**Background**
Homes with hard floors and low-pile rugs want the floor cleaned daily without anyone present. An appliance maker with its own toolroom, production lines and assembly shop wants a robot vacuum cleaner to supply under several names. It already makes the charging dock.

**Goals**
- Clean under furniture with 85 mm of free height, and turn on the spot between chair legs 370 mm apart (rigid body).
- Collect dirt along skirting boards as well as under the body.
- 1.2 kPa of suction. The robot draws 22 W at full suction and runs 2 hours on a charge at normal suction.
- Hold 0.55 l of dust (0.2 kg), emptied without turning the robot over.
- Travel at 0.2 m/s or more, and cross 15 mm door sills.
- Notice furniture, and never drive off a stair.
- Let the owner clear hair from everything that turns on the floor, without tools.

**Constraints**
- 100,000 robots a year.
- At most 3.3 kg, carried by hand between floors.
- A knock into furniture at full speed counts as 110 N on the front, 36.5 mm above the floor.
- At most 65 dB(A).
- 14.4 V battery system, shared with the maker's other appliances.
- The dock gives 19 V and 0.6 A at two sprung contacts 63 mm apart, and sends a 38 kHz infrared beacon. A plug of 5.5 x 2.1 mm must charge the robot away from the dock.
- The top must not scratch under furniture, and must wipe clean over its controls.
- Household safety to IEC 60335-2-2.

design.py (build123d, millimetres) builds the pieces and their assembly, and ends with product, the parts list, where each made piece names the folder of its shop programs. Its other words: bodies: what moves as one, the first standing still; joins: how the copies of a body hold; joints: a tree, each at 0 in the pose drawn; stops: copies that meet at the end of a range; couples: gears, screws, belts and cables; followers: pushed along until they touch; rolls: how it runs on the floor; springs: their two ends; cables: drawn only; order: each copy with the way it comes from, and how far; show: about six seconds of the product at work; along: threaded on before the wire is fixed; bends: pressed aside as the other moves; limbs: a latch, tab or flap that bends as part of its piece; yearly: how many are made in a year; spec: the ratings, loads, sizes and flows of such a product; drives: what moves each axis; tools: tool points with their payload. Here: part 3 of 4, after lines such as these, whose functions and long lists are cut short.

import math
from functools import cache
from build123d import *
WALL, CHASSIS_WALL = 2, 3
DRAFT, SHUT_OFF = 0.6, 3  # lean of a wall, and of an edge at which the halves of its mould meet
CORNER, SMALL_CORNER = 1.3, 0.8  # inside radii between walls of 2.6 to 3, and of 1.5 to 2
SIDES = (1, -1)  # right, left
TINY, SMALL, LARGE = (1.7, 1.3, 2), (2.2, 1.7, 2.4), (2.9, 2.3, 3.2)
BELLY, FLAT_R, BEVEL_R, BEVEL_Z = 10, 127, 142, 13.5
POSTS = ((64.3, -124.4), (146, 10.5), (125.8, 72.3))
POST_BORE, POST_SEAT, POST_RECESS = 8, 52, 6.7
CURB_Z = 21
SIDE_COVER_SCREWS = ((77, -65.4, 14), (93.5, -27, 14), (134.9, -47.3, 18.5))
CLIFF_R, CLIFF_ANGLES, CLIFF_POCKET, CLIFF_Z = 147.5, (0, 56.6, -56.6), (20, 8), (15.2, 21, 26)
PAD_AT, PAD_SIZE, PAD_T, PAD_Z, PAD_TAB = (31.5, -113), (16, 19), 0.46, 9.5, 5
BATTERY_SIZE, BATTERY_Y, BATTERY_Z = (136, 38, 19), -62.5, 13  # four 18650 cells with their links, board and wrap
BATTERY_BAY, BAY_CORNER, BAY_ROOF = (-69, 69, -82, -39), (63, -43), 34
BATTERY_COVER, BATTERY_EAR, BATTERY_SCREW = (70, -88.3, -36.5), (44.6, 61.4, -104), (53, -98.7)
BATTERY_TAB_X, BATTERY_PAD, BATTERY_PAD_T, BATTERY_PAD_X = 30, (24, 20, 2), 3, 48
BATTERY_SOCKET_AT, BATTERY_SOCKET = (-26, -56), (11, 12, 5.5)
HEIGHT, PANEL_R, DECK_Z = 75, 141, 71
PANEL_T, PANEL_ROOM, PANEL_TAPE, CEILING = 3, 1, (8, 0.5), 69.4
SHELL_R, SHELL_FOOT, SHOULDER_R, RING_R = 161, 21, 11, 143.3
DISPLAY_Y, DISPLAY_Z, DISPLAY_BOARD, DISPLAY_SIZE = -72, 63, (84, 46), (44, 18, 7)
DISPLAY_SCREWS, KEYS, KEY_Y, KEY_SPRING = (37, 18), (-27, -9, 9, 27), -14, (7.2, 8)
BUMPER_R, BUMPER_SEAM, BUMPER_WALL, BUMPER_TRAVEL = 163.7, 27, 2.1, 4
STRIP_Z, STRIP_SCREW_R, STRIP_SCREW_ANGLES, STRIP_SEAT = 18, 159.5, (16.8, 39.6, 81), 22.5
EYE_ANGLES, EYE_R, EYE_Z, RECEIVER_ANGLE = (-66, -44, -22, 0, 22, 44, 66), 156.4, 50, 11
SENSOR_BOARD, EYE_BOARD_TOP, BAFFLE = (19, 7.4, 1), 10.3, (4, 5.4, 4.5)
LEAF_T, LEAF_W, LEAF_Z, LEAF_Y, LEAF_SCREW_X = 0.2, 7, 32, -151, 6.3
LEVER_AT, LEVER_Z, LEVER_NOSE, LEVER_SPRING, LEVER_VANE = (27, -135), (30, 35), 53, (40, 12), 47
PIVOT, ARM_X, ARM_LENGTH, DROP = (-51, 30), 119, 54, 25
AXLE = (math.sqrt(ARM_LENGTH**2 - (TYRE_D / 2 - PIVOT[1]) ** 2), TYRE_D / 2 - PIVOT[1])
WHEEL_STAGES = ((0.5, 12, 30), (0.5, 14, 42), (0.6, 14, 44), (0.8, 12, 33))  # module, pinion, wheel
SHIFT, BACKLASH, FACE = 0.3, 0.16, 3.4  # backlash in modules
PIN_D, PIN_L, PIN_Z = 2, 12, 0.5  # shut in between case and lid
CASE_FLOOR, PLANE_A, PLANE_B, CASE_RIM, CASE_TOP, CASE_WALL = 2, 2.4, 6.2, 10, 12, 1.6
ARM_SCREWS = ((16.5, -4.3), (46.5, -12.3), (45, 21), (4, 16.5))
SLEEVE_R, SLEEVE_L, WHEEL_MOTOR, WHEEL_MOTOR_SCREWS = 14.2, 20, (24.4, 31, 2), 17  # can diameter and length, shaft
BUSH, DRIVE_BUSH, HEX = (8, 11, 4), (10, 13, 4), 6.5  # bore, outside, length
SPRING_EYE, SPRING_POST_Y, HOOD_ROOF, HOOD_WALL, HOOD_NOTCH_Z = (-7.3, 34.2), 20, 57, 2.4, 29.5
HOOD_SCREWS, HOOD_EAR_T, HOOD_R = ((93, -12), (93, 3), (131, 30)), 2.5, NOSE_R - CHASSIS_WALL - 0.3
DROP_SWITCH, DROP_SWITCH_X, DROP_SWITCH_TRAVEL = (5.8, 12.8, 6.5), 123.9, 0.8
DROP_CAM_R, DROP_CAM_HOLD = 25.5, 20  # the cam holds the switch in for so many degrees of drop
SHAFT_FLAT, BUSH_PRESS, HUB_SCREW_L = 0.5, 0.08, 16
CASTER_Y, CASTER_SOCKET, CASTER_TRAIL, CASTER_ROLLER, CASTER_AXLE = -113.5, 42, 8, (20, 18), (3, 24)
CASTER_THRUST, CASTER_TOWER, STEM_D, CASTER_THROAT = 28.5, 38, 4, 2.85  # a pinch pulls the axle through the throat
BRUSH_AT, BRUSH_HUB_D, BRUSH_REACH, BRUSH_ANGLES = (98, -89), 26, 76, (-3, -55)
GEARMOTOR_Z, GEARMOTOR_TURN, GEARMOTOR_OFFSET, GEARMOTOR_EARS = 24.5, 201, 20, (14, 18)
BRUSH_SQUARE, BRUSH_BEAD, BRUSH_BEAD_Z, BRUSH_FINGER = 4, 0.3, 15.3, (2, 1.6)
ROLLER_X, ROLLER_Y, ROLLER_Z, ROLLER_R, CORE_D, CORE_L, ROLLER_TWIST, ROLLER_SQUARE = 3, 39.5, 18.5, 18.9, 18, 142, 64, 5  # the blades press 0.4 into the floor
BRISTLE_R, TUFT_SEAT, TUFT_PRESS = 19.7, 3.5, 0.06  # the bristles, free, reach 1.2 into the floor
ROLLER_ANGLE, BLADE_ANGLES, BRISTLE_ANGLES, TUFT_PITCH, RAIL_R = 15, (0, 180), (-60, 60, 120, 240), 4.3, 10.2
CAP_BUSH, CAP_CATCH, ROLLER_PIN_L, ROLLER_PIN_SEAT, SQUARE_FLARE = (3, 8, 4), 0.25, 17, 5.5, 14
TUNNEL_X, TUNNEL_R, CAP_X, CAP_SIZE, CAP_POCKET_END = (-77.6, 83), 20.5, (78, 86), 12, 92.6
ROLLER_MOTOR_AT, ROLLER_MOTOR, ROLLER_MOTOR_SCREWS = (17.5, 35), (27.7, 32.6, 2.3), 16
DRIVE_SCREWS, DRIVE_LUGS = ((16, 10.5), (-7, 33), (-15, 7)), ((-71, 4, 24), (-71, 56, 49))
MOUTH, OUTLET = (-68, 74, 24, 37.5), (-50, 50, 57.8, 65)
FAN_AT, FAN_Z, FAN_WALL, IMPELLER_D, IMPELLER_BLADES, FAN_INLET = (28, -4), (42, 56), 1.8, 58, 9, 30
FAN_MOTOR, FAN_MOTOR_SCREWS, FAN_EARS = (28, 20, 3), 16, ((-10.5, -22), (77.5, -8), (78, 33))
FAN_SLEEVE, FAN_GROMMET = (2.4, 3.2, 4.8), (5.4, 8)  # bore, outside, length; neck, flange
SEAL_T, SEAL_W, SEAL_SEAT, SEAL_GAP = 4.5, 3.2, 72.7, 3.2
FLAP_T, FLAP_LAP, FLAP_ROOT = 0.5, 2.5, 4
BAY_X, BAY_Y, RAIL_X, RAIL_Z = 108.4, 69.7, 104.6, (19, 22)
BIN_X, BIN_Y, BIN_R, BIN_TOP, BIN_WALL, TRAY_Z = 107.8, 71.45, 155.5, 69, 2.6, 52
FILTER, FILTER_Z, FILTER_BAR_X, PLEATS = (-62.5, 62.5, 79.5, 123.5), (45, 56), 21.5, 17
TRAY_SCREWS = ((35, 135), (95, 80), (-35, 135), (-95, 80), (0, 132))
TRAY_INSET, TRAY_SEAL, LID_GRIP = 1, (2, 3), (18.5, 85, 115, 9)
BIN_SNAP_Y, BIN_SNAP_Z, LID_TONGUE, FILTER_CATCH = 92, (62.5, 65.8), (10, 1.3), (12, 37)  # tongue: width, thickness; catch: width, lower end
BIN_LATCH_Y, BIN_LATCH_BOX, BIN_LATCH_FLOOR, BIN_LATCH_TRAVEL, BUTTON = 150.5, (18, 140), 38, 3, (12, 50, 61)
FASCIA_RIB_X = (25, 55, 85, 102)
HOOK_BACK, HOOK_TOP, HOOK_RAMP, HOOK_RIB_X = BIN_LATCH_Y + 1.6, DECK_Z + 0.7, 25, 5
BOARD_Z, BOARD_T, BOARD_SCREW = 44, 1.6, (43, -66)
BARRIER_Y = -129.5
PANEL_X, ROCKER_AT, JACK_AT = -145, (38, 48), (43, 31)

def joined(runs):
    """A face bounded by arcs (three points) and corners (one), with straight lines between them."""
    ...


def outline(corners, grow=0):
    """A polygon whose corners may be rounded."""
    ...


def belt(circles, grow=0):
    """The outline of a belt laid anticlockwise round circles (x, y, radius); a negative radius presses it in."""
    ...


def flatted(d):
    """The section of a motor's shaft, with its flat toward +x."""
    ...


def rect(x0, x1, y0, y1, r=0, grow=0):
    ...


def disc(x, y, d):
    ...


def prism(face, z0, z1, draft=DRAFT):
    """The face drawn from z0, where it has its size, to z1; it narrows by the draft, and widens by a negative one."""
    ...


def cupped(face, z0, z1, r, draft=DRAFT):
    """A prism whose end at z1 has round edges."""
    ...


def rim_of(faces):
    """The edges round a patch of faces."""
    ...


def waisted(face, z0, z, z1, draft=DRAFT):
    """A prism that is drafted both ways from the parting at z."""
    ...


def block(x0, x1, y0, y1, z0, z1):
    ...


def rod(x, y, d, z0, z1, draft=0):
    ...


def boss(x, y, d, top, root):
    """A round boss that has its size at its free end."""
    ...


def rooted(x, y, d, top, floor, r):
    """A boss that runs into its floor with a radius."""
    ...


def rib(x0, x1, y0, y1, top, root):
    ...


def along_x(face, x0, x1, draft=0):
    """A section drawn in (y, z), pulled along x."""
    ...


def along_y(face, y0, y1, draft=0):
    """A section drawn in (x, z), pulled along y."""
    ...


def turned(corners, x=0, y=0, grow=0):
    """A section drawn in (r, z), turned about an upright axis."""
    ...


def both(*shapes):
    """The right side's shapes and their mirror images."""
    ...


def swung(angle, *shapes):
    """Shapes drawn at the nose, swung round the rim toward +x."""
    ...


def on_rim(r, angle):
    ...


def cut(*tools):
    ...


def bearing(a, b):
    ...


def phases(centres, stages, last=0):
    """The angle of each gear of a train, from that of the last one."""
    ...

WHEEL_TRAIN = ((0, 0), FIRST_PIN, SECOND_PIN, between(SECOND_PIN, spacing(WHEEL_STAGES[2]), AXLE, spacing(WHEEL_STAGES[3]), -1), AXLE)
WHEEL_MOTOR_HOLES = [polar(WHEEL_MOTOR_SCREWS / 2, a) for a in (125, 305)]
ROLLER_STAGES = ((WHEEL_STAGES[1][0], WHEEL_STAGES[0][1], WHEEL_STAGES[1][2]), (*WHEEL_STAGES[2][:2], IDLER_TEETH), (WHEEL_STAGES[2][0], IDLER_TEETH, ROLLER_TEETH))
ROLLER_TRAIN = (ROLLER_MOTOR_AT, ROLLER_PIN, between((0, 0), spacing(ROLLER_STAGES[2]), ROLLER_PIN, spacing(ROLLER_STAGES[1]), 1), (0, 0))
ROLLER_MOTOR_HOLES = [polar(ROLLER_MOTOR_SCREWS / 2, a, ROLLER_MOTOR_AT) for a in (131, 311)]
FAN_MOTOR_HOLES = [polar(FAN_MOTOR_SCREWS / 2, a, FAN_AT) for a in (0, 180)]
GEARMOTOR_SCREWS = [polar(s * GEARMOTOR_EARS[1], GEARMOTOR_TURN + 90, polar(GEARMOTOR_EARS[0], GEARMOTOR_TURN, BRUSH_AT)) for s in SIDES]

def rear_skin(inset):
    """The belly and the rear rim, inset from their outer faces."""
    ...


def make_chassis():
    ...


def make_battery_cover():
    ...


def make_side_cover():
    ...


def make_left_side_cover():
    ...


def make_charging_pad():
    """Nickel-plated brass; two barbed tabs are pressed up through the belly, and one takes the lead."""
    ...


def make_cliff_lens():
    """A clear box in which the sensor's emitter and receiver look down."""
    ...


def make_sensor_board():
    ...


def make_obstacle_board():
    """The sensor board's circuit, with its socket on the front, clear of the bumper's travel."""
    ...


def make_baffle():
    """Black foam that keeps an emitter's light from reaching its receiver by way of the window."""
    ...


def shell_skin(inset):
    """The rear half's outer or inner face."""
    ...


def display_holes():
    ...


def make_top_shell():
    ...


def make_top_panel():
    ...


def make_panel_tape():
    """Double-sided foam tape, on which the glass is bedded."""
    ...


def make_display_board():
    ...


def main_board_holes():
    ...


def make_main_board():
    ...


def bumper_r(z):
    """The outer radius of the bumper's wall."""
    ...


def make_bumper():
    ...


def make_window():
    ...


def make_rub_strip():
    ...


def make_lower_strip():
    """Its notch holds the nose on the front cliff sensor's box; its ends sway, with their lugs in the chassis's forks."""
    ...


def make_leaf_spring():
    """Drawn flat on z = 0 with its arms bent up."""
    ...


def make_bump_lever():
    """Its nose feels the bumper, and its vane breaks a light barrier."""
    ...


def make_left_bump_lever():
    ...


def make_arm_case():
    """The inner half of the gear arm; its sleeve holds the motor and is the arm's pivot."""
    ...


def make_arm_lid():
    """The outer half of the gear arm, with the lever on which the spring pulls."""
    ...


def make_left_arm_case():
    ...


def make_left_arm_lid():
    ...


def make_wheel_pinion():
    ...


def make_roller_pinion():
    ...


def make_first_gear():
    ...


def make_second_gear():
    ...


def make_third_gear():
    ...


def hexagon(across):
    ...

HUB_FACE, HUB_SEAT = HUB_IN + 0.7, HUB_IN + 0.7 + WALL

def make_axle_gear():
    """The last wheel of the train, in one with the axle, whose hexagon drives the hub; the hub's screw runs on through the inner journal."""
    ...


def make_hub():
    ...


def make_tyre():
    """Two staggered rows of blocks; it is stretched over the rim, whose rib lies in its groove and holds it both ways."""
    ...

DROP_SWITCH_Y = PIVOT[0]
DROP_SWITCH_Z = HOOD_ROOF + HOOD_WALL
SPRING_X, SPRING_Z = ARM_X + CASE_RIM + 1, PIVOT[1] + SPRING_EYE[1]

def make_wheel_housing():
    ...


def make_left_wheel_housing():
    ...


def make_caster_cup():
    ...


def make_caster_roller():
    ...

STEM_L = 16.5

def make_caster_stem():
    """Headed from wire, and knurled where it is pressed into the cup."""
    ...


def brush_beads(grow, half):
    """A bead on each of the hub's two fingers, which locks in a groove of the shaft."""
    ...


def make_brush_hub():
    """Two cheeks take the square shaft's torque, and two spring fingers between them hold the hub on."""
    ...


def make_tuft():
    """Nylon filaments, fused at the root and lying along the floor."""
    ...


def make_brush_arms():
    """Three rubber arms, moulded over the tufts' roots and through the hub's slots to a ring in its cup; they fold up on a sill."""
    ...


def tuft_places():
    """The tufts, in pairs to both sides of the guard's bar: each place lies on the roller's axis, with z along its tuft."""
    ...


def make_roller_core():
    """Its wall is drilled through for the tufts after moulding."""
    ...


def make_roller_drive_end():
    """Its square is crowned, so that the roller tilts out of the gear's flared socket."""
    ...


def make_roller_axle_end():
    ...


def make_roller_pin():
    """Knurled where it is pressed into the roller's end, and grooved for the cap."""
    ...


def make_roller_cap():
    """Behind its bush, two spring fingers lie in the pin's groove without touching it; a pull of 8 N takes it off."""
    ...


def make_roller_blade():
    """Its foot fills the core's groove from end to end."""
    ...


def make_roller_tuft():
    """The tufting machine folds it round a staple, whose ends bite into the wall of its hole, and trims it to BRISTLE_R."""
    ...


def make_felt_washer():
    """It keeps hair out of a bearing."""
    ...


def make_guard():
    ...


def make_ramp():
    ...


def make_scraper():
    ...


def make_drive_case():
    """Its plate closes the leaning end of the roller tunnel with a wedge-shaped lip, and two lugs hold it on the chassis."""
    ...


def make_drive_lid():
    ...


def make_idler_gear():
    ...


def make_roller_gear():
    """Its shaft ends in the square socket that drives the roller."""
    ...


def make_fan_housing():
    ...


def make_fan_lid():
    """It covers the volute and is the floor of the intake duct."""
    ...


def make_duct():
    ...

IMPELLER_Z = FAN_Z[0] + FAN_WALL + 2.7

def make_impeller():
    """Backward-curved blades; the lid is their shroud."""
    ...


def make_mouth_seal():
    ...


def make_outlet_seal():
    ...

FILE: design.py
FLAP = (MOUTH[1] - MOUTH[0] + 2 * FLAP_LAP, MOUTH[3] - MOUTH[2] + 2 * FLAP_LAP + FLAP_ROOT)


def make_mouth_flap():
    """Stuck by its upper edge inside the bin's mouth: suction lifts it, and it shuts the dirt in when the fan stops."""
    with BuildPart() as flap:
        with BuildSketch():
            RectangleRounded(*FLAP, 2)
        extrude(amount=FLAP_T)
    return flap.part


def make_battery_pad():
    with BuildPart() as pad:
        with BuildSketch():
            RectangleRounded(*BATTERY_PAD)
        extrude(amount=BATTERY_PAD_T)
    return pad.part


# Bin

def bin_body(inset, low, high, draft=DRAFT):
    """The bin's outline, which has its size at the rim."""
    reach = -inset - (BIN_TOP - high) * math.tan(math.radians(DRAFT))
    plan = rect(-BIN_X, BIN_X, BIN_Y, 200, 3.5, reach) & disc(0, 0, 2 * (BIN_R + reach))
    return prism(plan.face(), high, low, draft)


def latch_box(grow, low, high, draft):
    x, y = BIN_LATCH_BOX
    return prism(rect(-x, x, y, 170, 3, grow), high, low, draft)


def latch_notch(grow=0):
    """The outer edges of the latch's compartment lean apart toward the rim."""
    half, low = BIN_LATCH_BOX[0] - 1.7 + grow, BIN_LATCH_FLOOR + WALL
    return prism(rect(-half, half, 0, 170), low, BIN_TOP, -SHUT_OFF) & prism(rect(-30, 30, BIN_R - 1.7 - grow, 170), low, BIN_TOP, -DRAFT)


def outlet_notch(depth):
    return block(OUTLET[0] - SEAL_W - 1, OUTLET[1] + SEAL_W + 1, BIN_Y - 1, depth, TRAY_Z + WALL - 0.2, BIN_TOP)


@cache
def make_bin():
    rail = lambda grow: prism(rect(-RAIL_X + 0.4 + grow, RAIL_X - 0.4 - grow, 0, 200), RAIL_Z[1] + grow, 0).fuse(block(-120, 120, 0, 200, RAIL_Z[1] + grow, 80))
    with BuildPart() as tub:
        add(bin_body(0, 5, BIN_TOP) & rear_skin(0).fuse(rod(0, 0, 316, 30, 80)) & rail(0))
        room = ((bin_body(BIN_WALL, 5, BIN_TOP) & rear_skin(BIN_WALL) & rail(BIN_WALL)) - latch_box(0, 5, BIN_TOP, -DRAFT)).solid()
        floor = rim_of([face for face in room.faces() if face.normal_at().Z < -0.9 and face.center().Z < RAIL_Z[1]])
        beside_latch = [edge for edge in room.edges() if edge.bounding_box().size.Z > 20 and edge.center().Y > BIN_LATCH_Y]
        cut(room.fillet(CORNER, [*floor, *beside_latch]))

        # Ribs on which the filter tray rests, and the compartment of the latch
        within = bin_body(1, 5, BIN_TOP) & rear_skin(1).fuse(rod(0, 0, 314, 30, 80))
        add([s & within for s in both(rib(BIN_X - 6, 120, 100, 101.2, TRAY_Z, RAIL_Z[1] + 1), *swung(155, rib(-0.6, 0.6, -160, -BIN_R + 6, TRAY_Z, 5)),
                                      rib(82, 83.2, 60, BIN_Y + 6.5, TRAY_Z, 5))])
        well = (latch_box(-1.7, 5, BIN_LATCH_FLOOR, -DRAFT) & rod(0, 0, 2 * (BIN_R - 2.2), 0, BIN_LATCH_FLOOR, DRAFT)).solid()
        well = well.fillet(CORNER, [edge for edge in well.edges() if edge.bounding_box().size.Z > 20 and edge.center().Y > BIN_LATCH_Y])
        cut(latch_box(-1.4, BIN_LATCH_FLOOR + WALL, BIN_TOP, DRAFT) & prism(rect(-BIN_LATCH_BOX[0], BIN_LATCH_BOX[0], 0, 170), BIN_TOP, 0, 0),
            well, rod(0, BIN_LATCH_Y, 12, 0, BIN_LATCH_FLOOR, DRAFT), rod(0, BIN_LATCH_Y, 4.5, 0, 50), latch_notch())

        # Mouth and the seat of its seal, notch for the lid's outlet, and the windows into which the lid snaps
        cut(along_y(rect(*MOUTH, 2), BIN_Y - 1, BIN_Y + 4), along_y(rect(*MOUTH, 0.6, SEAL_W + 0.2), BIN_Y - 1, SEAL_SEAT), outlet_notch(BIN_Y + 4), *both(block(BIN_X - BIN_WALL - 0.6, BIN_X + 1, BIN_SNAP_Y - 5.5, BIN_SNAP_Y + 5.5, *BIN_SNAP_Z)))
    return tub.part


def lid_bounds(inset, corner=6):
    """Inside the bin's rim: the front and sides, the round rear, and the notch for the latch."""
    grow = -BIN_WALL - 0.4 - inset
    return rect(-BIN_X, BIN_X, BIN_Y, 200, corner, grow), disc(0, 0, 2 * (BIN_R + grow)), rect(-BIN_LATCH_BOX[0], BIN_LATCH_BOX[0], BIN_LATCH_BOX[1], 170, 3, 0.5 + inset)


def lid_body(inset, low, high, corner=6):
    """The outline of the lid and the filter tray."""
    sides, rear, notch = lid_bounds(inset, corner)
    plan = ((sides & rear) - notch).face()
    return prism(plan.fillet_2d(CORNER, plan.vertices().sort_by(Axis.Y)[-2:]), low, high, DRAFT if high - low > 3.5 else 0)


def make_bin_lid():
    foot, roof, edge, (low, high) = TRAY_Z + WALL, BIN_TOP - 2.4, BIN_X - BIN_WALL - 0.4, BIN_SNAP_Z
    half, front, rear, depth = LID_GRIP
    (w, t), y = LID_TONGUE, BIN_SNAP_Y
    tongue = [(edge - t, foot), (edge + 0.02, foot), (edge + 0.1, low + 0.1), (edge + 0.9, high - 1.4), (edge + 0.9, high - 1.05), (edge, high + 0.3), (edge - 0.05, BIN_TOP), (edge - t + 0.15, BIN_TOP)]
    with BuildPart() as lid:
        # The outlet stands out through the bin's notch, so that only filtered air reaches the fan
        add([lid_body(0, foot, BIN_TOP), prism(rect(OUTLET[0] - SEAL_W - 0.6, OUTLET[1] + SEAL_W + 0.6, 60, 90), foot, BIN_TOP) & block(-80, 80, SEAL_SEAT, BIN_Y + 4.5, 0, 80)])
        sides, back, notch = lid_bounds(1.9)
        cut((cupped(sides, foot, roof, SMALL_CORNER) & cupped(back, foot, roof, SMALL_CORNER)) - prism(notch, foot, roof, -DRAFT), along_y(rect(*OUTLET, 2), BIN_Y, BIN_Y + 6))

        # Two finger pockets with a bar between them
        add(cupped(rect(-half, half, front, rear, 5), roof + 1, BIN_TOP - depth - 1.8, SMALL_CORNER + 1.8))
        cut(*both(cupped(rect(1, half - 1.8, front + 1.8, rear - 1.8, 3), BIN_TOP, BIN_TOP - depth, SMALL_CORNER)))
        add([*(boss(*at, 5, foot, roof + 1) for at in TRAY_SCREWS), *both(rib(FILTER_BAR_X - 0.6, FILTER_BAR_X + 0.6, FILTER[2] + 6, FILTER[3], FILTER_Z[1] + 0.2, roof + 1))])
        cut(*(rod(*at, SMALL[1], foot, foot + 8) for at in TRAY_SCREWS))

        # At each side a spring tongue stands in a niche outside the lid's wall; its barb lets go under a pull of 10 N
        add(both(rib(edge - t - 3.8, edge - 0.5, y - w / 2 - 3.4, y + w / 2 + 3.4, foot, roof + 1)))
        cut(*both(prism(rect(edge - t - 2, edge + 2, y - w / 2 - 1.5, y + w / 2 + 1.5), foot + WALL, BIN_TOP, -DRAFT)))
        add(both(along_y(outline(tongue), y - w, y + w) & prism(rect(edge - 5, edge + 5, y - w / 2, y + w / 2), foot, BIN_TOP, SHUT_OFF)))
    return lid.part


def make_filter_tray():
    """Two spring catches hang from it and hold the filter's frame; a thumb on either lets the filter out."""
    x, middle, (w, end), low = FILTER[1] + 1.35, (FILTER[2] + FILTER[3]) / 2, FILTER_CATCH, FILTER_Z[0] - 0.05
    catch = [(x, TRAY_Z), (x - 0.08, low), (x - 0.75, low), (x - 0.75, low - 0.5), (x, low - 2.7), (x + 0.06, end), (x + 1.15, end), (x + 1.3, TRAY_Z)]
    with BuildPart() as tray:
        add(lid_body(TRAY_INSET, TRAY_Z, TRAY_Z + WALL))
        cut(prism(rect(*FILTER, 0.6, 1.35), 0, 80, 0), *(rod(*at, SMALL[2], 0, 80) for at in TRAY_SCREWS))
        add(both(along_y(outline(catch), middle - w, middle + w) & prism(rect(x - 5, x + 5, middle - w / 2, middle + w / 2), TRAY_Z, end, SHUT_OFF)))
    return tray.part


def make_tray_seal():
    """A foam strip round the tray, which keeps dust from passing the filter."""
    (thick, high), low, inner = TRAY_SEAL, TRAY_Z - 0.3, TRAY_INSET + 0.35
    with BuildPart() as strip:
        add(lid_body(inner - thick, low, low + high, 3.5))
        cut(lid_body(inner, low, low + high))
    return strip.part


def make_filter_frame():
    """Three windows carry the mesh and the pleats; it is pushed into the tray from below, between the catches."""
    (x0, x1, y0, y1), (low, high), middle = FILTER, FILTER_Z, (FILTER[2] + FILTER[3]) / 2
    with BuildPart() as frame:
        add([waisted(rect(*FILTER, 0.6, 1.2), low, TRAY_Z, high), prism(rect(x0 - 3.5, x1 + 3.5, y0 - 2.8, y1 + 3, 1), TRAY_Z - 1.4, TRAY_Z, 0)])
        cut(*both(block(x1 + 1.2, x1 + 5, middle - FILTER_CATCH[0] / 2 - 0.5, middle + FILTER_CATCH[0] / 2 + 0.5, 0, 60)))
        cut(prism(rect(*FILTER), high, low + 1.4), *(block(a + 1.7, b - 1.7, y0 + 1, y1 - 1, 0, low + 2) for a, b in ((x0 - 0.7, -FILTER_BAR_X), (-FILTER_BAR_X, FILTER_BAR_X), (FILTER_BAR_X, x1 + 0.7))))
    return frame.part


def make_prefilter():
    with BuildPart() as mesh:
        add(prism(rect(*FILTER, 0, -0.12), FILTER_Z[0] + 1.4, FILTER_Z[0] + 1.7, 0))
    return mesh.part


def make_pleats():
    x0, x1, y0, y1 = FILTER
    fold = [(y0 + 0.12 + (y1 - y0 - 0.24) * k / (2 * PLEATS), FILTER_Z[k % 2] + (-1.8 if k % 2 else 1.7)) for k in range(2 * PLEATS + 1)]
    with BuildPart() as pleats:
        add(along_x(joined([[Vector(y, z)] for y, z in [*fold, *((y, z + 1.6) for y, z in reversed(fold))]]), x0 + 0.1, x1 - 0.1))
        low, high = FILTER_Z[0] + 1.7, FILTER_Z[1] - 0.1
        add(prism(rect(*FILTER, 0, 0.04), high, low) - block(x0 + 1, x1 - 1, y0 + 1, y1 - 1, low, high))
    return pleats.part


def make_fascia():
    """The bin's painted rear face, which continues the top shell."""
    with BuildPart() as fascia:
        add(shell_skin(0) & block(-BAY_X + 0.3, BAY_X - 0.3, 100, 170, 0, BIN_TOP))
        cut(shell_skin(2.1), bin_body(-0.2, 0, BIN_TOP))
        add([part for s in both(*(along_y(rect(x - 0.7, x + 0.7, 25, 62), y, y - 12, 0.8) for x in FASCIA_RIB_X for y in [math.sqrt(SHELL_R**2 - x**2)])) for part in ((s & shell_skin(1)) - bin_body(0, 0, BIN_TOP)).solids()])
        cut(along_y(rect(-BUTTON[0] - 0.4, BUTTON[0] + 0.4, BUTTON[1] - BIN_LATCH_TRAVEL, BUTTON[2] + 0.4, 0.6), 150, 170))
        add(both(along_y(rect(HOOK_RIB_X - 0.7, HOOK_RIB_X + 0.7, BUTTON[2] + 2, BIN_TOP - 0.5), HOOK_BACK + 0.1, SHELL_R, -0.8) & shell_skin(1)))  # guide the latch's hook from behind
    return fascia.part


def latch_guide(grow=0):
    """A lip that bears on the front wall of the latch's compartment, against the push of the seals."""
    return rect(-BUTTON[0], BUTTON[0], BIN_LATCH_BOX[1] + 1.63, BIN_LATCH_BOX[1] + 3, 0, grow)


def make_bin_latch():
    """The thumb slides it down; its ramp rides under the top shell as the bin goes in."""
    (x, low, high), y = BUTTON, BIN_LATCH_Y
    hook = lambda run: along_x(outline([(y + 0.8 - run, high - 1), (HOOK_BACK + 1, high - 1), (HOOK_BACK + 1, high), (HOOK_BACK, high, SMALL_CORNER), (HOOK_BACK - 0.1, HOOK_TOP),
                                        (y + 0.9, HOOK_TOP), (y + 0.9 - run, HOOK_TOP - run * math.tan(math.radians(HOOK_RAMP)))]), -9, 9)
    with BuildPart() as latch:
        add([prism(rect(-x - 4, x + 4, BIN_LATCH_BOX[1] + 2, y + 6.3, 1), low, high),
             prism(rect(-x, x, y, 170), low, high) & turned([(0, low), (SHELL_R - 0.4, low), (SHELL_R - 0.5, low + 1.6), (SHELL_R - 3.3, low + 2.2, SMALL_CORNER), (SHELL_R - 3.4, high), (0, high)])])
        cut(cupped(rect(-x - 2.4, x + 2.4, BIN_LATCH_BOX[1] + 3.6, y + 4.7, 1), low, high - 1.8, SMALL_CORNER), cupped(rect(-x + 1.6, x - 1.6, y, y + 5.4, 1), low, high - 1.8, SMALL_CORNER))
        add([prism(latch_guide(), high - 1.8, high, 0), rooted(0, y, 4.2, BIN_LATCH_FLOOR, high - 1.8, SMALL_CORNER / 2),
             hook(2.2) & prism(rect(-8, 8, 100, 170), high - 1, 80), *both(hook(6.2) & prism(rect(HOOK_RIB_X - 0.9, HOOK_RIB_X + 0.9, 100, 170), high - 1, 80))])
        cut(rod(0, y, SMALL[1], 0, BIN_LATCH_FLOOR + 18))
    return latch.part


# Bought parts

def screw(d, length, head=None, high=None, point=True):
    """A pan head with a cross recess."""
    head, high = head or 1.9 * d, high or 0.83 * d
    tip = [(0, -length), (0.1 * d, -length), (d / 2, -length + 0.8 * d)] if point else [(0, -length), (d / 2 - 0.3, -length), (d / 2, -length + 0.3)]
    with BuildPart() as part:
        with BuildSketch(Plane.XZ):
            Polygon(*tip, (d / 2, 0), (head / 2, 0), (head / 2, 0.55 * high), (0.33 * head, high), (0, high), align=None)
        revolve(axis=Axis.Z)
        with BuildSketch(Plane.XY.offset(high)):
            Rectangle(0.52 * head, 0.13 * head)
            Rectangle(0.13 * head, 0.52 * head)
        extrude(amount=-0.55 * high, mode=Mode.SUBTRACT)
    return part.part


def ring(bore, outside, length):
    with BuildPart() as part:
        with BuildSketch():
            Circle(outside / 2)
            Circle(bore / 2, mode=Mode.SUBTRACT)
        extrude(amount=length)
    return part.part


def dowel(d, length):
    with BuildPart() as part:
        Cylinder(d / 2, length, align=(Align.CENTER, Align.CENTER, Align.MIN))
        chamfer(part.edges().filter_by(GeomType.CIRCLE), d / 10)
    return part.part


def can(size, pilot, spacing_of_screws):
    """A motor's case behind z = 0, with its pilot, two M2.5 holes on x and two terminals."""
    d, length, shaft = size
    with BuildPart() as case:
        add([turned([(0, -length), (d / 2, -length, 0.6), (d / 2, 0, 1), (0, 0)]), rod(0, 0, pilot, 0, 1.8), *(block(-1.2, 1.2, s * 9 - 0.3, s * 9 + 0.3, -length - 3, -length) for s in SIDES)])
        cut(rod(0, 0, shaft + 0.06, -length, 2), *(rod(s * spacing_of_screws / 2, 0, 2.5, -4, 0) for s in SIDES))
    return case.part


def motor_shaft(d, back, shoulder, tip):
    """Its flat begins at the shoulder."""
    with BuildPart() as shaft:
        add([rod(0, 0, d, back, shoulder), prism(flatted(d), shoulder, tip, 0)])
    return shaft.part


def make_wheel_motor():
    """With the encoder's board and two plugs on its terminals."""
    d, length, _ = WHEEL_MOTOR
    with BuildPart() as motor:
        add([can(WHEEL_MOTOR, 6.4, WHEEL_MOTOR_SCREWS), rod(0, 0, d - 0.4, -length - 3, -length - 1.8), *(block(s * 9.5 - 2, s * 9.5 + 2, -5, 5, -length - 7, -length - 3) for s in SIDES)])
        cut(rod(0, 0, 4, -length - 4, -length))
    return motor.part


def make_wheel_motor_shaft():
    """With the encoder's magnet."""
    _, length, d = WHEEL_MOTOR
    with BuildPart() as shaft:
        add([motor_shaft(d, -length - 6, CASE_FLOOR, PLANE_B + FACE), rod(0, 0, 13, -length - 6, -length - 3.3)])
    return shaft.part


def make_gearmotor():
    """A closed spur gearbox with its output on the origin and the motor beside it."""
    x, y = GEARMOTOR_EARS
    with BuildPart() as unit:
        add([rod(0, 0, 27, 0, 11), rod(GEARMOTOR_OFFSET, 0, 29, 0, 11), rod(0, 0, 10, -6.5, 0), turned([(0, 11), (12.2, 11), (12.2, 29, 1), (0, 29)], GEARMOTOR_OFFSET),
             prism(belt([(x, -y, 3.2), (x, y, 3.2)]), 0, 2, 0), *(block(GEARMOTOR_OFFSET + s * 3 - 1, GEARMOTOR_OFFSET + s * 3 + 1, -0.3, 0.3, 29, 31) for s in SIDES)])
        cut(rod(0, 0, 6.06, -7, 8), *(rod(x, s * y, SMALL[2], -1, 3) for s in SIDES))
    return unit.part


def make_gearmotor_shaft():
    with BuildPart() as shaft:
        add([rod(0, 0, 6, 17 - GEARMOTOR_Z, 7.95), prism(rect(-BRUSH_SQUARE / 2, BRUSH_SQUARE / 2, -BRUSH_SQUARE / 2, BRUSH_SQUARE / 2), 10.5 - GEARMOTOR_Z, 0, 0),
             prism(rect(-BRUSH_SQUARE / 2, BRUSH_SQUARE / 2, -BRUSH_SQUARE / 2, BRUSH_SQUARE / 2), 10.5 - GEARMOTOR_Z, 9.8 - GEARMOTOR_Z, 30)])
        cut(*(bead.moved(Pos(0, 0, -GEARMOTOR_Z)) for bead in brush_beads(0.02, BRUSH_SQUARE)))
    return shaft.part

def make_battery():
    """Its socket stands up through the bay's roof; the lead is long enough to unplug it below the bay."""
    (l, w, h), (x, y) = BATTERY_SIZE, BATTERY_SOCKET_AT
    with BuildPart() as pack:
        with BuildSketch(Plane.YZ):
            RectangleRounded(w, h, 9)
        extrude(amount=l / 2, both=True)
        with Locations((x, y - BATTERY_Y, h / 2)):
            Box(*BATTERY_SOCKET, align=(Align.CENTER, Align.CENTER, Align.MIN))
    return pack.part


def make_drop_switch():
    w, l, h = DROP_SWITCH
    with BuildPart() as switch:
        add([block(-w / 2, w / 2, -l / 2, l / 2, 0, h), *(block(-0.5, 0.5, y - 0.2, y + 0.2, h, h + 2) for y in (-5, 5))])
        cut(rod(0, 0, 2.1, 0, 6))
    return switch.part


def make_drop_switch_plunger():
    tip = PIVOT[1] + DROP_CAM_R - 0.02 - DROP_SWITCH_Z
    with BuildPart() as plunger:
        add(turned([(0, tip), (1, tip, 0.6), (1, 5.5), (0, 5.5)]))
    return plunger.part


def make_light_barrier():
    """It hangs from z = 0."""
    with BuildPart() as barrier:
        add(block(-6.5, 6.5, -3, 3, -8.4, 0))
        cut(block(-2.5, 2.5, -4, 4, -9, -2.6))
    return barrier.part


def make_receiver():
    with BuildPart() as receiver:
        add([block(-3, 3, 0, 3.6, -3.5, 3.5), *(block(x - 0.25, x + 0.25, 2.4, 2.8, -6, -3.5) for x in (-2, 0, 2))])
    return receiver.part


def make_grommet():
    bore, neck, flange = FAN_SLEEVE[1] / 2 - 0.04, FAN_GROMMET[0] / 2, FAN_GROMMET[1] / 2
    with BuildPart() as grommet:
        add(turned([(bore, -1.1), (flange, -1.1), (flange, 0), (neck, 0), (neck, FAN_WALL), (flange, FAN_WALL), (flange, FAN_WALL + 1.5), (bore, FAN_WALL + 1.5)]))
    return grommet.part


def make_fan_sleeve():
    """The screw clamps it, not the rubber."""
    with BuildPart() as sleeve:
        add([ring(*FAN_SLEEVE), ring(FAN_SLEEVE[0], FAN_GROMMET[1], 0.4)])
    return sleeve.part


def make_rocker():
    with BuildPart() as rocker:
        add([block(-10.5, 10.5, -7.5, 7.5, 0, 2), block(-9.5, 9.5, -6.35, 6.35, -11, 0), along_y(outline([(-8.3, 2), (8.3, 2), (8.3, 5), (-8.3, 3)]), -5, 5),
             *(block(s * 3.5 - 0.4, s * 3.5 + 0.4, -2.4, 2.4, -17.1, -11) for s in SIDES)])
    return rocker.part


def make_jack():
    with BuildPart() as jack:
        add([rod(0, 0, 10, 0, 2), rod(0, 0, 8, -8, 0), rod(0, 0, 6.5, -13, -8)])
        cut(rod(0, 0, 5.7, -7, 2) - rod(0, 0, 2, -8, 1))
    return jack.part


def make_jack_nut():
    with BuildPart() as nut:
        add(prism(hexagon(13), 0, 4, 0))
        cut(rod(0, 0, 8, 0, 4))
    return nut.part


def make_display():
    with BuildPart() as display:
        Box(*DISPLAY_SIZE, align=(Align.CENTER, Align.CENTER, Align.MIN))
    return display.part


SPRING_FROM, SPRING_TO = PIVOT[0] + SPRING_EYE[0] + 0.17, SPRING_POST_Y + 2.77  # hooked in the lever's eye and round the post
WHEEL_SPRING = dict(wire=0.8, outer=6, active_coils=54, free_length=60, fitted_length=round(SPRING_TO - SPRING_FROM, 1), ends="hooks")
LEVER_COIL = dict(wire=0.35, outer=5, active_coils=8, free_length=16, fitted_length=LEVER_SPRING[1], ends="closed")
LATCH_COIL = dict(wire=0.55, outer=6.6, active_coils=9, free_length=26, fitted_length=round(BUTTON[2] - 1.8 - BIN_LATCH_FLOOR - WALL, 1), ends="closed")


def coil(spring):
    return ring(spring["outer"] - 2 * spring["wire"], spring["outer"], spring["fitted_length"])


def make_wheel_spring():
    """The coils, with a hook at each end."""
    wire, outer, length = (WHEEL_SPRING[key] for key in ("wire", "outer", "fitted_length"))
    r, foot = (outer - wire) / 2, outer - wire / 2
    with BuildPart() as spring:
        add(ring(outer - 2 * wire, outer, length - 2 * foot).moved(Pos(0, 0, foot)))
        add([block(-r, r, -wire / 3, wire / 3, z, z + wire) for z in (foot, length - foot - wire)])
        with Locations((0, 0, outer / 2), (0, 0, length - outer / 2)):
            Torus(r, wire / 2, rotation=(90, 0, 0))
    return spring.part


def make_lever_spring():
    return coil(LEVER_COIL)


def make_latch_spring():
    return coil(LATCH_COIL)


# Places

UNDER = Rot(180, 0, 0)
FLIPPED = Pos(0, 0, CASE_TOP) * UNDER
ROLLER = Location(Plane((ROLLER_X, ROLLER_Y, ROLLER_Z), x_dir=(0, 0, -1), z_dir=(1, 0, 0))) * Rot(0, 0, ROLLER_ANGLE)
ROLLER_ENDS = (ROLLER * UNDER * Pos(0, 0, CORE_L / 2), ROLLER * Pos(0, 0, CORE_L / 2))
CAP = Location(Plane.YZ.offset(CAP_X[0])) * Pos(ROLLER_Y, ROLLER_Z)
CASTER = Pos(0, CASTER_Y)
CLIFFS = [Rot(0, 0, a) * Pos(0, -CLIFF_R, CLIFF_Z[1]) * UNDER for a in CLIFF_ANGLES]
EYES = [Rot(0, 0, a) * Pos(0, SENSOR_BOARD[2] - EYE_R + 0.1, EYE_Z) * Rot(90, 0, 0) for a in EYE_ANGLES]
RECEIVERS = [Rot(0, 0, s * RECEIVER_ANGLE) * Pos(0, BUMPER_WALL + 0.38 - bumper_r(EYE_Z), EYE_Z) * Rot(-2.9, 0, 0) * Rot(0, 180, 0) for s in SIDES]
FLAP_PLACE = Pos(sum(MOUTH[:2]) / 2, BIN_Y + BIN_WALL, BIN_TOP) * Rot(DRAFT, 0, 0) * Pos(0, 0, (MOUTH[2] + MOUTH[3] + FLAP_ROOT) / 2 - BIN_TOP) * Rot(-90, 0, 0)
BRUSHES = [Pos(s * BRUSH_AT[0], BRUSH_AT[1]) * Rot(0, 0, a) for s, a in zip(SIDES, BRUSH_ANGLES)]
WHEEL_PHASES, ROLLER_PHASES = phases(WHEEL_TRAIN, WHEEL_STAGES), phases(ROLLER_TRAIN, ROLLER_STAGES, -ROLLER_ANGLE)


def facing(x, y, z, normal):
    """A place whose z axis is the normal, with its x axis level."""
    return Location(Plane((x, y, z), x_dir=(0, 1, 0) if normal[0] else (1, 0, 0), z_dir=normal))


def on_arm(side, at=(0, 0), z=0, angle=0):
    return facing(side * ARM_X, *PIVOT, (side, 0, 0)) * Pos(at[0], side * at[1], z) * Rot(0, 0, side * angle)


def wheel_gear(side, k):
    return on_arm(side, WHEEL_TRAIN[k], 0, WHEEL_PHASES[k])


def on_drive(at=(0, 0), z=0, angle=0):
    return Location(Plane((TUNNEL_X[0] - 0.1, ROLLER_Y, ROLLER_Z), x_dir=(0, -1, 0), z_dir=(-1, 0, 0))) * Pos(*at, z) * Rot(0, 0, angle)


def roller_gear(k):
    return on_drive(ROLLER_TRAIN[k], 0, ROLLER_PHASES[k])


def on_bin_face(window):
    return facing((window[0] + window[1]) / 2, SEAL_SEAT + (SEAL_T - SEAL_GAP) / 2, (window[2] + window[3]) / 2, (0, -1, 0))


def pairs(points):
    """Each point on the right side, then each on the left."""
    return [(s * p[0], *p[1:]) for s in SIDES for p in points]


if __name__ == "__main__":
    small, short, large, hub_screw = screw(SMALL[0], 8), screw(SMALL[0], 6.5), screw(LARGE[0], 9.5), screw(LARGE[0], HUB_SCREW_L)
    tiny, long, motor_screw = screw(TINY[0], 10), screw(SMALL[0], 13), screw(2.5, 5, 5, 2.1, False)
    pin, bush = dowel(PIN_D, PIN_L), ring(*BUSH)
    sensor_board, obstacle_board, cliff_lens, receiver, pad = make_sensor_board(), make_obstacle_board(), make_cliff_lens(), make_receiver(), make_charging_pad()
    wheel_motor, wheel_motor_shaft, wheel_pinion = make_wheel_motor(), make_wheel_motor_shaft(), make_wheel_pinion()
    first_gear, second_gear, third_gear, axle_gear = make_first_gear(), make_second_gear(), make_third_gear(), make_axle_gear()
    hub, tyre, wheel_spring, drop_switch, plunger = make_hub(), make_tyre(), make_wheel_spring(), make_drop_switch(), make_drop_switch_plunger()
    gearmotor, gearmotor_shaft, brush_hub, brush_arms, tuft = make_gearmotor(), make_gearmotor_shaft(), make_brush_hub(), make_brush_arms(), make_tuft()
    blade, roller_tuft, felt, grommet = make_roller_blade(), make_roller_tuft(), make_felt_washer(), make_grommet()
    barrier, lever_spring, key_spring = make_light_barrier(), make_lever_spring(), ring(*KEY_SPRING, HEIGHT - PANEL_T - DISPLAY_Z - BOARD_T)
    baffle, battery_pad, fan_sleeve, washer = make_baffle(), make_battery_pad(), make_fan_sleeve(), ring(2.7, 6, 0.5)
    fan = Pos(*FAN_AT, FAN_Z[0])
    assembly = Compound(children=[
        Location() * make_chassis(),  # Chassis-1
        Location() * make_top_shell(),  # Top shell-1
        Pos(0, 0, HEIGHT - PANEL_T - PANEL_TAPE[1]) * make_panel_tape(),  # Panel tape-1
        Pos(0, 0, HEIGHT - PANEL_T) * make_top_panel(),  # Top panel-1
        *[Pos(x, y, POST_SEAT) * UNDER * large for x, y in pairs(POSTS)],  # Shell screw
        Location() * make_side_cover(),  # Right side cover-1
        Location() * make_left_side_cover(),  # Left side cover-1
        Location() * make_battery_cover(),  # Battery cover-1
        *[Pos(*at) * UNDER * small for at in (*pairs(SIDE_COVER_SCREWS), *pairs([(*BATTERY_SCREW, BELLY + WALL)]))],  # Cover screw
        Pos(0, BATTERY_Y, BATTERY_Z + BATTERY_SIZE[2] / 2) * make_battery(),  # Battery-1
        *[Pos(s * BATTERY_PAD_X, BATTERY_Y, BAY_ROOF - BATTERY_PAD_T) * battery_pad for s in SIDES],  # Battery pad
        *[Pos(x, y, PAD_Z) * pad for x, y in pairs([PAD_AT])],  # Charging pad
        *[Rot(0, 0, a) * Pos(0, -CLIFF_R, CLIFF_Z[0]) * cliff_lens for a in CLIFF_ANGLES],  # Cliff lens
        *[place * sensor_board for place in CLIFFS],  # Sensor board
        *[place * obstacle_board for place in EYES],  # Obstacle board
        *[place * Pos(0, 0, SENSOR_BOARD[2]) * baffle for place in (*CLIFFS, *EYES)],  # Light baffle
        Location() * make_bumper(),  # Bumper-1
        Location() * make_window(),  # Infrared window-1
        Location() * make_rub_strip(),  # Rub strip-1
        Location() * make_lower_strip(),  # Lower strip-1
        *[Pos(x, y, STRIP_SEAT) * UNDER * tiny for x, y in pairs([on_rim(STRIP_SCREW_R, a) for a in STRIP_SCREW_ANGLES])],  # Strip screw
        *[place * receiver for place in RECEIVERS],  # Dock receiver
        facing(0, LEAF_Y, LEAF_Z, (0, -1, 0)) * make_leaf_spring(),  # Leaf spring-1
        *[facing(s * LEAF_SCREW_X, LEAF_Y - LEAF_T, LEAF_Z, (0, -1, 0)) * short for s in SIDES],  # Leaf screw
        Location() * make_bump_lever(),  # Right bump lever-1
        Location() * make_left_bump_lever(),  # Left bump lever-1
        *[facing(s * LEVER_SPRING[0], LEVER_AT[1] + 1.2, sum(LEVER_Z) / 2, (0, 1, 0)) * lever_spring for s in SIDES],  # Lever spring
        *[Pos(s * LEVER_VANE, BARRIER_Y, BOARD_Z) * barrier for s in SIDES],  # Light barrier
        Location() * make_wheel_housing(),  # Right wheel housing-1
        Location() * make_left_wheel_housing(),  # Left wheel housing-1
        *[Pos(x, y, CURB_Z + HOOD_EAR_T) * large for x, y in pairs(HOOD_SCREWS)],  # Housing screw
        on_arm(1) * make_arm_case(),  # Right arm case-1
        on_arm(-1) * make_left_arm_case(),  # Left arm case-1
        on_arm(1) * make_arm_lid(),  # Right arm lid-1
        on_arm(-1) * make_left_arm_lid(),  # Left arm lid-1
        *[on_arm(s, at, CASE_TOP) * small for s in SIDES for at in ARM_SCREWS],  # Lid screw
        *[on_arm(s, at, PIN_Z) * pin for s in SIDES for at in WHEEL_TRAIN[1:4]],  # Gear pin
        *[on_arm(s, AXLE, z) * bush for s in SIDES for z in (-BUSH[2], CASE_RIM)],  # Bush
        *[on_arm(s, angle=bearing((0, 0), WHEEL_MOTOR_HOLES[0])) * wheel_motor for s in SIDES],  # Wheel motor
        *[wheel_gear(s, 0) * wheel_motor_shaft for s in SIDES],  # Wheel motor shaft
        *[on_arm(s, at, CASE_FLOOR) * motor_screw for s in SIDES for at in WHEEL_MOTOR_HOLES],  # Motor screw
        *[wheel_gear(s, 0) * FLIPPED * wheel_pinion for s in SIDES],  # Wheel pinion
        *[wheel_gear(s, 1) * FLIPPED * first_gear for s in SIDES],  # First gear
        *[wheel_gear(s, 2) * second_gear for s in SIDES],  # Second gear
        *[wheel_gear(s, 3) * FLIPPED * third_gear for s in SIDES],  # Third gear
        *[wheel_gear(s, 4) * axle_gear for s in SIDES],  # Axle gear
        *[on_arm(s, AXLE) * hub for s in SIDES],  # Hub
        *[on_arm(s, AXLE) * tyre for s in SIDES],  # Tyre
        *[on_arm(s, AXLE, HUB_FACE) * UNDER * hub_screw for s in SIDES],  # Hub screw
        *[facing(s * SPRING_X, SPRING_FROM, SPRING_Z, (0, 1, 0)) * wheel_spring for s in SIDES],  # Wheel spring
        *[Pos(s * DROP_SWITCH_X, DROP_SWITCH_Y, DROP_SWITCH_Z) * drop_switch for s in SIDES],  # Drop switch
        *[Pos(s * DROP_SWITCH_X, DROP_SWITCH_Y, DROP_SWITCH_Z) * plunger for s in SIDES],  # Drop switch plunger
        CASTER * make_caster_cup(),  # Caster cup-1
        CASTER * facing(0, CASTER_TRAIL, CASTER_ROLLER[0] / 2, (1, 0, 0)) * make_caster_roller(),  # Caster roller-1
        CASTER * facing(-CASTER_AXLE[1] / 2, CASTER_TRAIL, CASTER_ROLLER[0] / 2, (1, 0, 0)) * dowel(*CASTER_AXLE),  # Caster axle-1
        CASTER * Pos(0, 0, CASTER_TOWER + 0.2 - STEM_L) * make_caster_stem(),  # Caster stem-1
        CASTER * Pos(0, 0, CASTER_THRUST) * ring(4.3, 9, 0.8),  # Caster washer-1
        *[Pos(s * BRUSH_AT[0], BRUSH_AT[1], GEARMOTOR_Z) * Rot(0, 0, 90 + s * (GEARMOTOR_TURN - 90)) * gearmotor for s in SIDES],  # Side gearmotor
        *[place * Pos(0, 0, GEARMOTOR_Z) * gearmotor_shaft for place in BRUSHES],  # Side gearmotor shaft
        *[Pos(x, y, GEARMOTOR_Z + 2) * small for x, y in pairs(GEARMOTOR_SCREWS)],  # Gearmotor screw
        *[place * brush_hub for place in BRUSHES],  # Brush hub
        *[place * brush_arms for place in BRUSHES],  # Brush arms
        *[place * Rot(0, 0, 120 * k) * tuft for place in BRUSHES for k in range(3)],  # Tuft
        ROLLER * make_roller_core(),  # Roller core-1
        ROLLER_ENDS[0] * make_roller_drive_end(),  # Roller drive end-1
        ROLLER_ENDS[1] * make_roller_axle_end(),  # Roller axle end-1
        ROLLER_ENDS[1] * Pos(0, 0, -ROLLER_PIN_SEAT) * make_roller_pin(),  # Roller pin-1
        *[place * Pos(0, 0, 2) * felt for place in ROLLER_ENDS],  # Felt washer
        *[ROLLER * Rot(0, 0, a) * blade for a in BLADE_ANGLES],  # Roller blade
        *[ROLLER * place * roller_tuft for place in tuft_places()],  # Roller tuft
        CAP * make_roller_cap(),  # Roller cap-1
        CAP * ring(CAP_BUSH[0] + 0.04, *CAP_BUSH[1:]),  # Cap bush-1
        Location() * make_guard(),  # Brush guard-1
        Location() * make_ramp(),  # Ramp-1
        Location() * make_scraper(),  # Scraper-1
        on_drive() * make_drive_case(),  # Drive case-1
        on_drive() * make_drive_lid(),  # Drive lid-1
        *[on_drive(at, CASE_TOP) * small for at in DRIVE_SCREWS],  # Lid screw
        *[on_drive(at, PIN_Z) * pin for at in ROLLER_TRAIN[1:3]],  # Gear pin
        on_drive(z=CASE_RIM) * bush,  # Bush-5
        on_drive(z=PLANE_B - 0.4 - DRIVE_BUSH[2]) * ring(*DRIVE_BUSH),  # Drive bush-1
        on_drive(ROLLER_MOTOR_AT, angle=bearing(ROLLER_MOTOR_AT, ROLLER_MOTOR_HOLES[0])) * can(ROLLER_MOTOR, 10, ROLLER_MOTOR_SCREWS),  # Roller motor-1
        roller_gear(0) * motor_shaft(ROLLER_MOTOR[2], -ROLLER_MOTOR[1], CASE_FLOOR, PLANE_B + FACE),  # Roller motor shaft-1
        *[on_drive(at, CASE_FLOOR) * motor_screw for at in ROLLER_MOTOR_HOLES],  # Motor screw
        roller_gear(0) * make_roller_pinion(),  # Roller pinion-1
        roller_gear(1) * second_gear,  # Second gear-3
        roller_gear(2) * make_idler_gear(),  # Idler gear-1
        roller_gear(3) * make_roller_gear(),  # Roller gear-1
        *[Pos(x, y, z + HOOD_EAR_T + 0.05) * large for x, y, z in DRIVE_LUGS],  # Drive screw
        Location() * make_fan_housing(),  # Fan housing-1
        Location() * make_fan_lid(),  # Fan lid-1
        Location() * make_duct(),  # Duct-1
        Pos(*FAN_AT, IMPELLER_Z) * make_impeller(),  # Impeller-1
        fan * can(FAN_MOTOR, 8, FAN_MOTOR_SCREWS),  # Fan motor-1
        fan * motor_shaft(FAN_MOTOR[2], -FAN_MOTOR[1], IMPELLER_Z - FAN_Z[0], 11),  # Fan motor shaft-1
        *[Pos(x, y, FAN_Z[0] + FAN_WALL) * motor_screw for x, y in FAN_MOTOR_HOLES],  # Motor screw
        *[Pos(x, y, FAN_Z[1] - FAN_WALL) * grommet for x, y in FAN_EARS],  # Fan mount
        *[Pos(x, y, FAN_Z[1] + 1.5 - FAN_SLEEVE[2]) * fan_sleeve for x, y in FAN_EARS],  # Fan sleeve
        *[Pos(x, y, FAN_Z[1] + 1.5) * washer for x, y in FAN_EARS],  # Fan washer
        *[Pos(x, y, FAN_Z[1] + 2) * long for x, y in FAN_EARS],  # Fan screw
        Location() * make_bin(),  # Bin-1
        Location() * make_bin_lid(),  # Bin lid-1
        Location() * make_filter_tray(),  # Filter tray-1
        *[Pos(x, y, TRAY_Z) * UNDER * small for x, y in TRAY_SCREWS],  # Tray screw
        Location() * make_tray_seal(),  # Tray seal-1
        Location() * make_filter_frame(),  # Filter frame-1
        Location() * make_prefilter(),  # Prefilter-1
        Location() * make_pleats(),  # Pleated filter-1
        Location() * make_fascia(),  # Bin fascia-1
        Location() * make_bin_latch(),  # Bin latch-1
        Pos(0, BIN_LATCH_Y, BIN_LATCH_FLOOR + WALL) * make_latch_spring(),  # Latch spring-1
        Pos(0, BIN_LATCH_Y, BIN_LATCH_FLOOR - 0.5) * washer,  # Latch washer-1
        Pos(0, BIN_LATCH_Y, BIN_LATCH_FLOOR - 0.5) * UNDER * small,  # Latch screw-1
        on_bin_face(MOUTH) * make_mouth_seal(),  # Mouth seal-1
        on_bin_face(OUTLET) * make_outlet_seal(),  # Outlet seal-1
        FLAP_PLACE * make_mouth_flap(),  # Mouth flap-1
        Pos(0, 0, BOARD_Z) * make_main_board(),  # Main board-1
        *[Pos(x, y, BOARD_Z + BOARD_T) * small for x, y in main_board_holes()],  # Board screw
        Pos(0, DISPLAY_Y, DISPLAY_Z) * make_display_board(),  # Display board-1
        *[Pos(x, y, DISPLAY_Z) * UNDER * short for x, y in display_holes()],  # Display screw
        Pos(0, DISPLAY_Y - 3 + DISPLAY_SIZE[1] / 2, DISPLAY_Z + BOARD_T) * make_display(),  # Display-1
        *[Pos(x, DISPLAY_Y + KEY_Y, DISPLAY_Z + BOARD_T) * key_spring for x in KEYS],  # Key spring
        facing(PANEL_X, *ROCKER_AT, (-1, 0, 0)) * make_rocker(),  # Main switch-1
        facing(PANEL_X, *JACK_AT, (-1, 0, 0)) * make_jack(),  # Charging socket-1
        facing(PANEL_X + 1.93, *JACK_AT, (1, 0, 0)) * make_jack_nut(),  # Socket nut-1
    ])


# The product

X, Y, Z = [1, 0, 0], [0, 1, 0], [0, 0, 1]
UP, DOWN, FRONT, REAR, LEFT = Z, [0, 0, -1], [0, -1, 0], Y, [-1, 0, 0]
HANDS = (("right", "Right", 1, 1), ("left", "Left", -1, 2))  # body, piece, side, copy
BLACK, CHARCOAL, GUNMETAL, GREY, WHITE = "#1c1c1e plastic", "#333236 plastic", "#3d4049 paint", "#a9a8a2 plastic", "#ecebe4 plastic"
POM = "acetal (POM)"


def copies(name, first, last=None):
    return [f"{name}-{k}" for k in range(first, (last or first) + 1)]


def share(name, each, k):
    """The k-th set of a piece's copies."""
    return copies(name, each * (k - 1) + 1, each * k)


def made(names, material, finish, **more):
    return {name: {"folder": name.lower().replace(" ", "_"), "material": material, "finish": finish, **more} for name in names}


def bought(names, what, **more):
    return {name: {"bought": what, **more} for name in names}


def motor(name, what, grams, spacing_of_screws):
    holes = [{"male": False, "d": 2.5, "pitch": 0.45, "from": [s * spacing_of_screws / 2, 0, 0], "to": [s * spacing_of_screws / 2, 0, -4]} for s in SIDES]
    return {name: {"bought": what, "material": "steel", "finish": "zinc steel", "grams": grams[0], "threads": holes},
            f"{name} shaft": {"bought": what, "material": "steel", "finish": "steel", "grams": grams[1]}}


def put(names, way=None, travel=40, **more):
    return {"put": [names] if isinstance(names, str) else names, **({"from": way, "travel": travel} if way else {}), **more}


def hinge(name, on, at, axis, **more):
    return {"name": name, "type": "hinge", "on": on, "moves": name, "at": list(at), "axis": axis, **more}


def slide(name, on, at, axis, travel, **more):
    return {"name": name, "type": "slide", "on": on, "moves": name, "at": list(at), "axis": axis, "range": travel, **more}


def point(place):
    return list(place.position)


pieces = {
    **made(["Chassis", "Right side cover", "Left side cover", "Battery cover"], "PC-ABS V0", CHARCOAL),
    **made(["Brush guard", "Ramp"], "ABS", CHARCOAL),
    **made(["Lower strip"], "ABS", "#403d42 plastic"),
    **made(["Top shell", "Bumper"], "PC-ABS", GUNMETAL),
    **made(["Bin fascia"], "PC", GUNMETAL),
    **made(["Infrared window"], "PC", "#040406 plastic"),
    **made(["Rub strip"], "rubber EPDM", "#303034 rubber"),
    **made(["Scraper", "Mouth flap"], "rubber EPDM", "black rubber"),
    **made(["Brush arms"], "TPE", "black rubber"),
    **made(["Cliff lens"], "PC", "#0a0608 plastic"),
    **made(["Charging pad"], "brass C260", "nickel"),
    **made(["Leaf spring"], "stainless spring steel 301", "stainless steel", flexible=True),
    **made(["Right bump lever", "Left bump lever", "Caster cup", "Roller cap", "Bin latch"], POM, BLACK),
    **made(["Right wheel housing", "Left wheel housing"], "PC-ABS", BLACK),
    **made(["Hub", "Filter tray", "Filter frame"], "ABS", BLACK),
    **made(["Right arm case", "Left arm case", "Right arm lid", "Left arm lid", "Drive case", "Drive lid"], "PA6-GF30", BLACK),
    **made(["Wheel pinion", "Roller pinion", "Second gear", "Axle gear", "Roller gear"], POM, WHITE),
    **made(["First gear", "Third gear", "Idler gear"], "PA6", "#e4dcc0 plastic"),
    **made(["Caster roller", "Brush hub", "Roller drive end", "Roller axle end", "Impeller"], "PA6", BLACK),
    **made(["Tyre"], "TPE", "#7d828c rubber"),
    **made(["Caster stem", "Roller pin"], "cold-heading steel C10C", "zinc steel"),
    **made(["Roller core"], "ABS", "#f0c000 plastic"),
    **made(["Roller blade"], "rubber EPDM", "#a8a4a4 rubber"),
    **made(["Felt washer"], "felt", "grey felt"),
    **made(["Fan housing", "Fan lid", "Duct"], "ABS", GREY),
    **made(["Bin", "Bin lid"], "PC", "#1a2630 clear"),
    **made(["Mouth seal", "Outlet seal", "Battery pad", "Panel tape", "Light baffle"], "foam", "black foam"),
    **made(["Wheel spring", "Lever spring", "Latch spring"], "spring steel", "zinc steel"),
    **made(["Main board", "Display board", "Sensor board", "Obstacle board"], "FR4", "green"),
    **bought(["Top panel"], "toughened glass disc 282 x 3, printed on its back with a warning not to step on the robot", material="glass", finish="#5c5d62 paint", grams=468),  # printed on its back, with a clear window over the display
    **bought(["Shell screw", "Housing screw", "Drive screw"], "TAPPING 2.9x9.5"),
    **bought(["Hub screw"], f"TAPPING 2.9x{HUB_SCREW_L}"),
    **bought(["Cover screw", "Lid screw", "Gearmotor screw", "Tray screw", "Latch screw", "Board screw"], "TAPPING 2.2x8"),
    **bought(["Leaf screw", "Display screw"], "TAPPING 2.2x6.5"),
    **bought(["Fan screw"], "TAPPING 2.2x13"),
    **bought(["Strip screw"], "TAPPING 1.7x10"),
    **bought(["Motor screw"], "ISO7045 M2.5x5"),  # with a thread-locking patch
    **bought(["Gear pin"], "ISO2338 2x12"),
    **bought(["Caster axle"], "ISO2338 3x24"),
    **bought(["Caster washer"], "ISO7089 M4"),
    **bought(["Latch washer", "Fan washer"], "ISO7089 M2.5"),
    **bought(["Main switch"], "SWITCH rocker"),
    **bought(["Charging socket"], "JACK 5.5x2.1"),
    **bought(["Socket nut"], "ISO4035 M8x1"),
    **bought(["Bush"], "sintered bronze bush 8 x 11 x 4", material="bronze", finish="bronze", grams=1.2),
    **bought(["Drive bush"], "sintered bronze bush 10 x 13 x 4", material="bronze", finish="bronze", grams=1.5),
    **bought(["Cap bush"], "sintered bronze bush 3 x 8 x 4", material="bronze", finish="bronze", grams=1.2),
    **bought(["Battery"], "lithium-ion battery pack 4S 18650 14.4 V 2200 mAh with protection board, thermistor and 3-pole socket", material="plastic", finish="#2a6fd0 plastic", grams=200),
    **motor("Wheel motor", "brushed DC motor 370, 12 V 2 W, 4600 rpm, 10 mN m stall, flatted shaft, with Hall encoder", (55, 3), WHEEL_MOTOR_SCREWS),

    **motor("Roller motor", "brushed DC motor 365, 14.4 V 6 W, 8400 rpm, 7 mN m, flatted shaft", (65, 1.3), ROLLER_MOTOR_SCREWS),
    **motor("Fan motor", "brushless DC motor 2820 with driver and ball bearings, 14.4 V 10 W, 15000 rpm, knurled and flatted shaft", (44, 1.7), FAN_MOTOR_SCREWS),
    **bought(["Side gearmotor"], "DC gear motor 14.4 V 1 W, spur 50:1, 150 rpm", material="plastic", finish="#77787a plastic", grams=44),
    **bought(["Side gearmotor shaft"], "DC gear motor 14.4 V 1 W, spur 50:1, 150 rpm", material="plastic", finish=WHITE, grams=2),
    **bought(["Drop switch"], "microswitch with long plunger, 30 V 0.1 A", material="plastic", finish=BLACK, grams=0.7),
    **bought(["Drop switch plunger"], "microswitch with long plunger, 30 V 0.1 A", material="plastic", finish="red plastic", grams=0.1),
    **bought(["Light barrier"], "slotted infrared light barrier, 5 mm gap", material="plastic", finish=BLACK, grams=0.6),
    **bought(["Dock receiver"], "infrared receiver 38 kHz 3.3 V", material="plastic", finish=BLACK, grams=0.4),
    **bought(["Display"], "backlit segment LCD module 44 x 18 with driver, 3.3 V", material="plastic", finish="#202830 plastic", grams=8),
    **bought(["Key spring"], "touch-key contact spring 8 x 9", material="steel", finish="nickel", grams=0.2),
    **bought(["Fan mount"], "rubber grommet 3.2 x 5.4 x 1.8", material="rubber", finish="black rubber", grams=0.2),
    **bought(["Fan sleeve"], "flanged grommet sleeve 2.4 x 3.2 x 4.8", material="steel", finish="zinc steel", grams=0.3),
    **bought(["Tray seal"], "self-adhesive foam strip 3 x 2", material="foam", finish="black foam", grams=0.4),
    **bought(["Tuft"], "tuft of PA6 brush filament 0.2 x 65", material="PA6", finish="#a5a3a0 plastic", grams=0.5),
    **bought(["Roller tuft"], f"tuft of PA6 brush filament 0.15, 2.5 x {BRISTLE_R - CORE_D / 2 + TUFT_SEAT:g}, with its staple", material="PA6", finish="#101010 plastic", grams=0.08),
    **bought(["Prefilter"], "polyester filter mesh 125 x 44", material="fabric", finish="clear", grams=0.6),
    **bought(["Pleated filter"], "pleated HEPA filter 125 x 44 x 9 with a felt rim", material="paper", finish="#dfe6ea paper", grams=6),
}

ROLLER_TUFTS = copies("Roller tuft", 1, len(tuft_places()))
bodies = {
    "frame": ["Chassis-1"],
    "bumper": ["Bumper-1", "Infrared window-1", "Rub strip-1", "Lower strip-1", *copies("Strip screw", 1, 6), *copies("Obstacle board", 1, 7), *copies("Light baffle", 4, 10), *copies("Dock receiver", 1, 2)],
    "caster": ["Caster cup-1", "Caster axle-1", "Caster stem-1", "Caster washer-1"],
    "caster roller": ["Caster roller-1"],
    "roller": ["Roller core-1", "Roller drive end-1", "Roller axle end-1", "Roller pin-1", *copies("Felt washer", 1, 2), *copies("Roller blade", 1, 2), *ROLLER_TUFTS],
    "roller gear": ["Roller gear-1"],
    "idler": ["Idler gear-1"],
    "roller second gear": ["Second gear-3"],
    "roller rotor": ["Roller motor shaft-1", "Roller pinion-1"],
    "fan": ["Fan motor shaft-1", "Impeller-1"],
    "bin": ["Bin-1", "Bin lid-1", "Filter tray-1", "Tray seal-1", "Filter frame-1", "Prefilter-1", "Pleated filter-1", "Bin fascia-1", "Latch spring-1", "Mouth seal-1", "Outlet seal-1", *copies("Tray screw", 1, 5)],
    "mouth flap": ["Mouth flap-1"],
    "bin latch": ["Bin latch-1", "Latch washer-1", "Latch screw-1"],
}
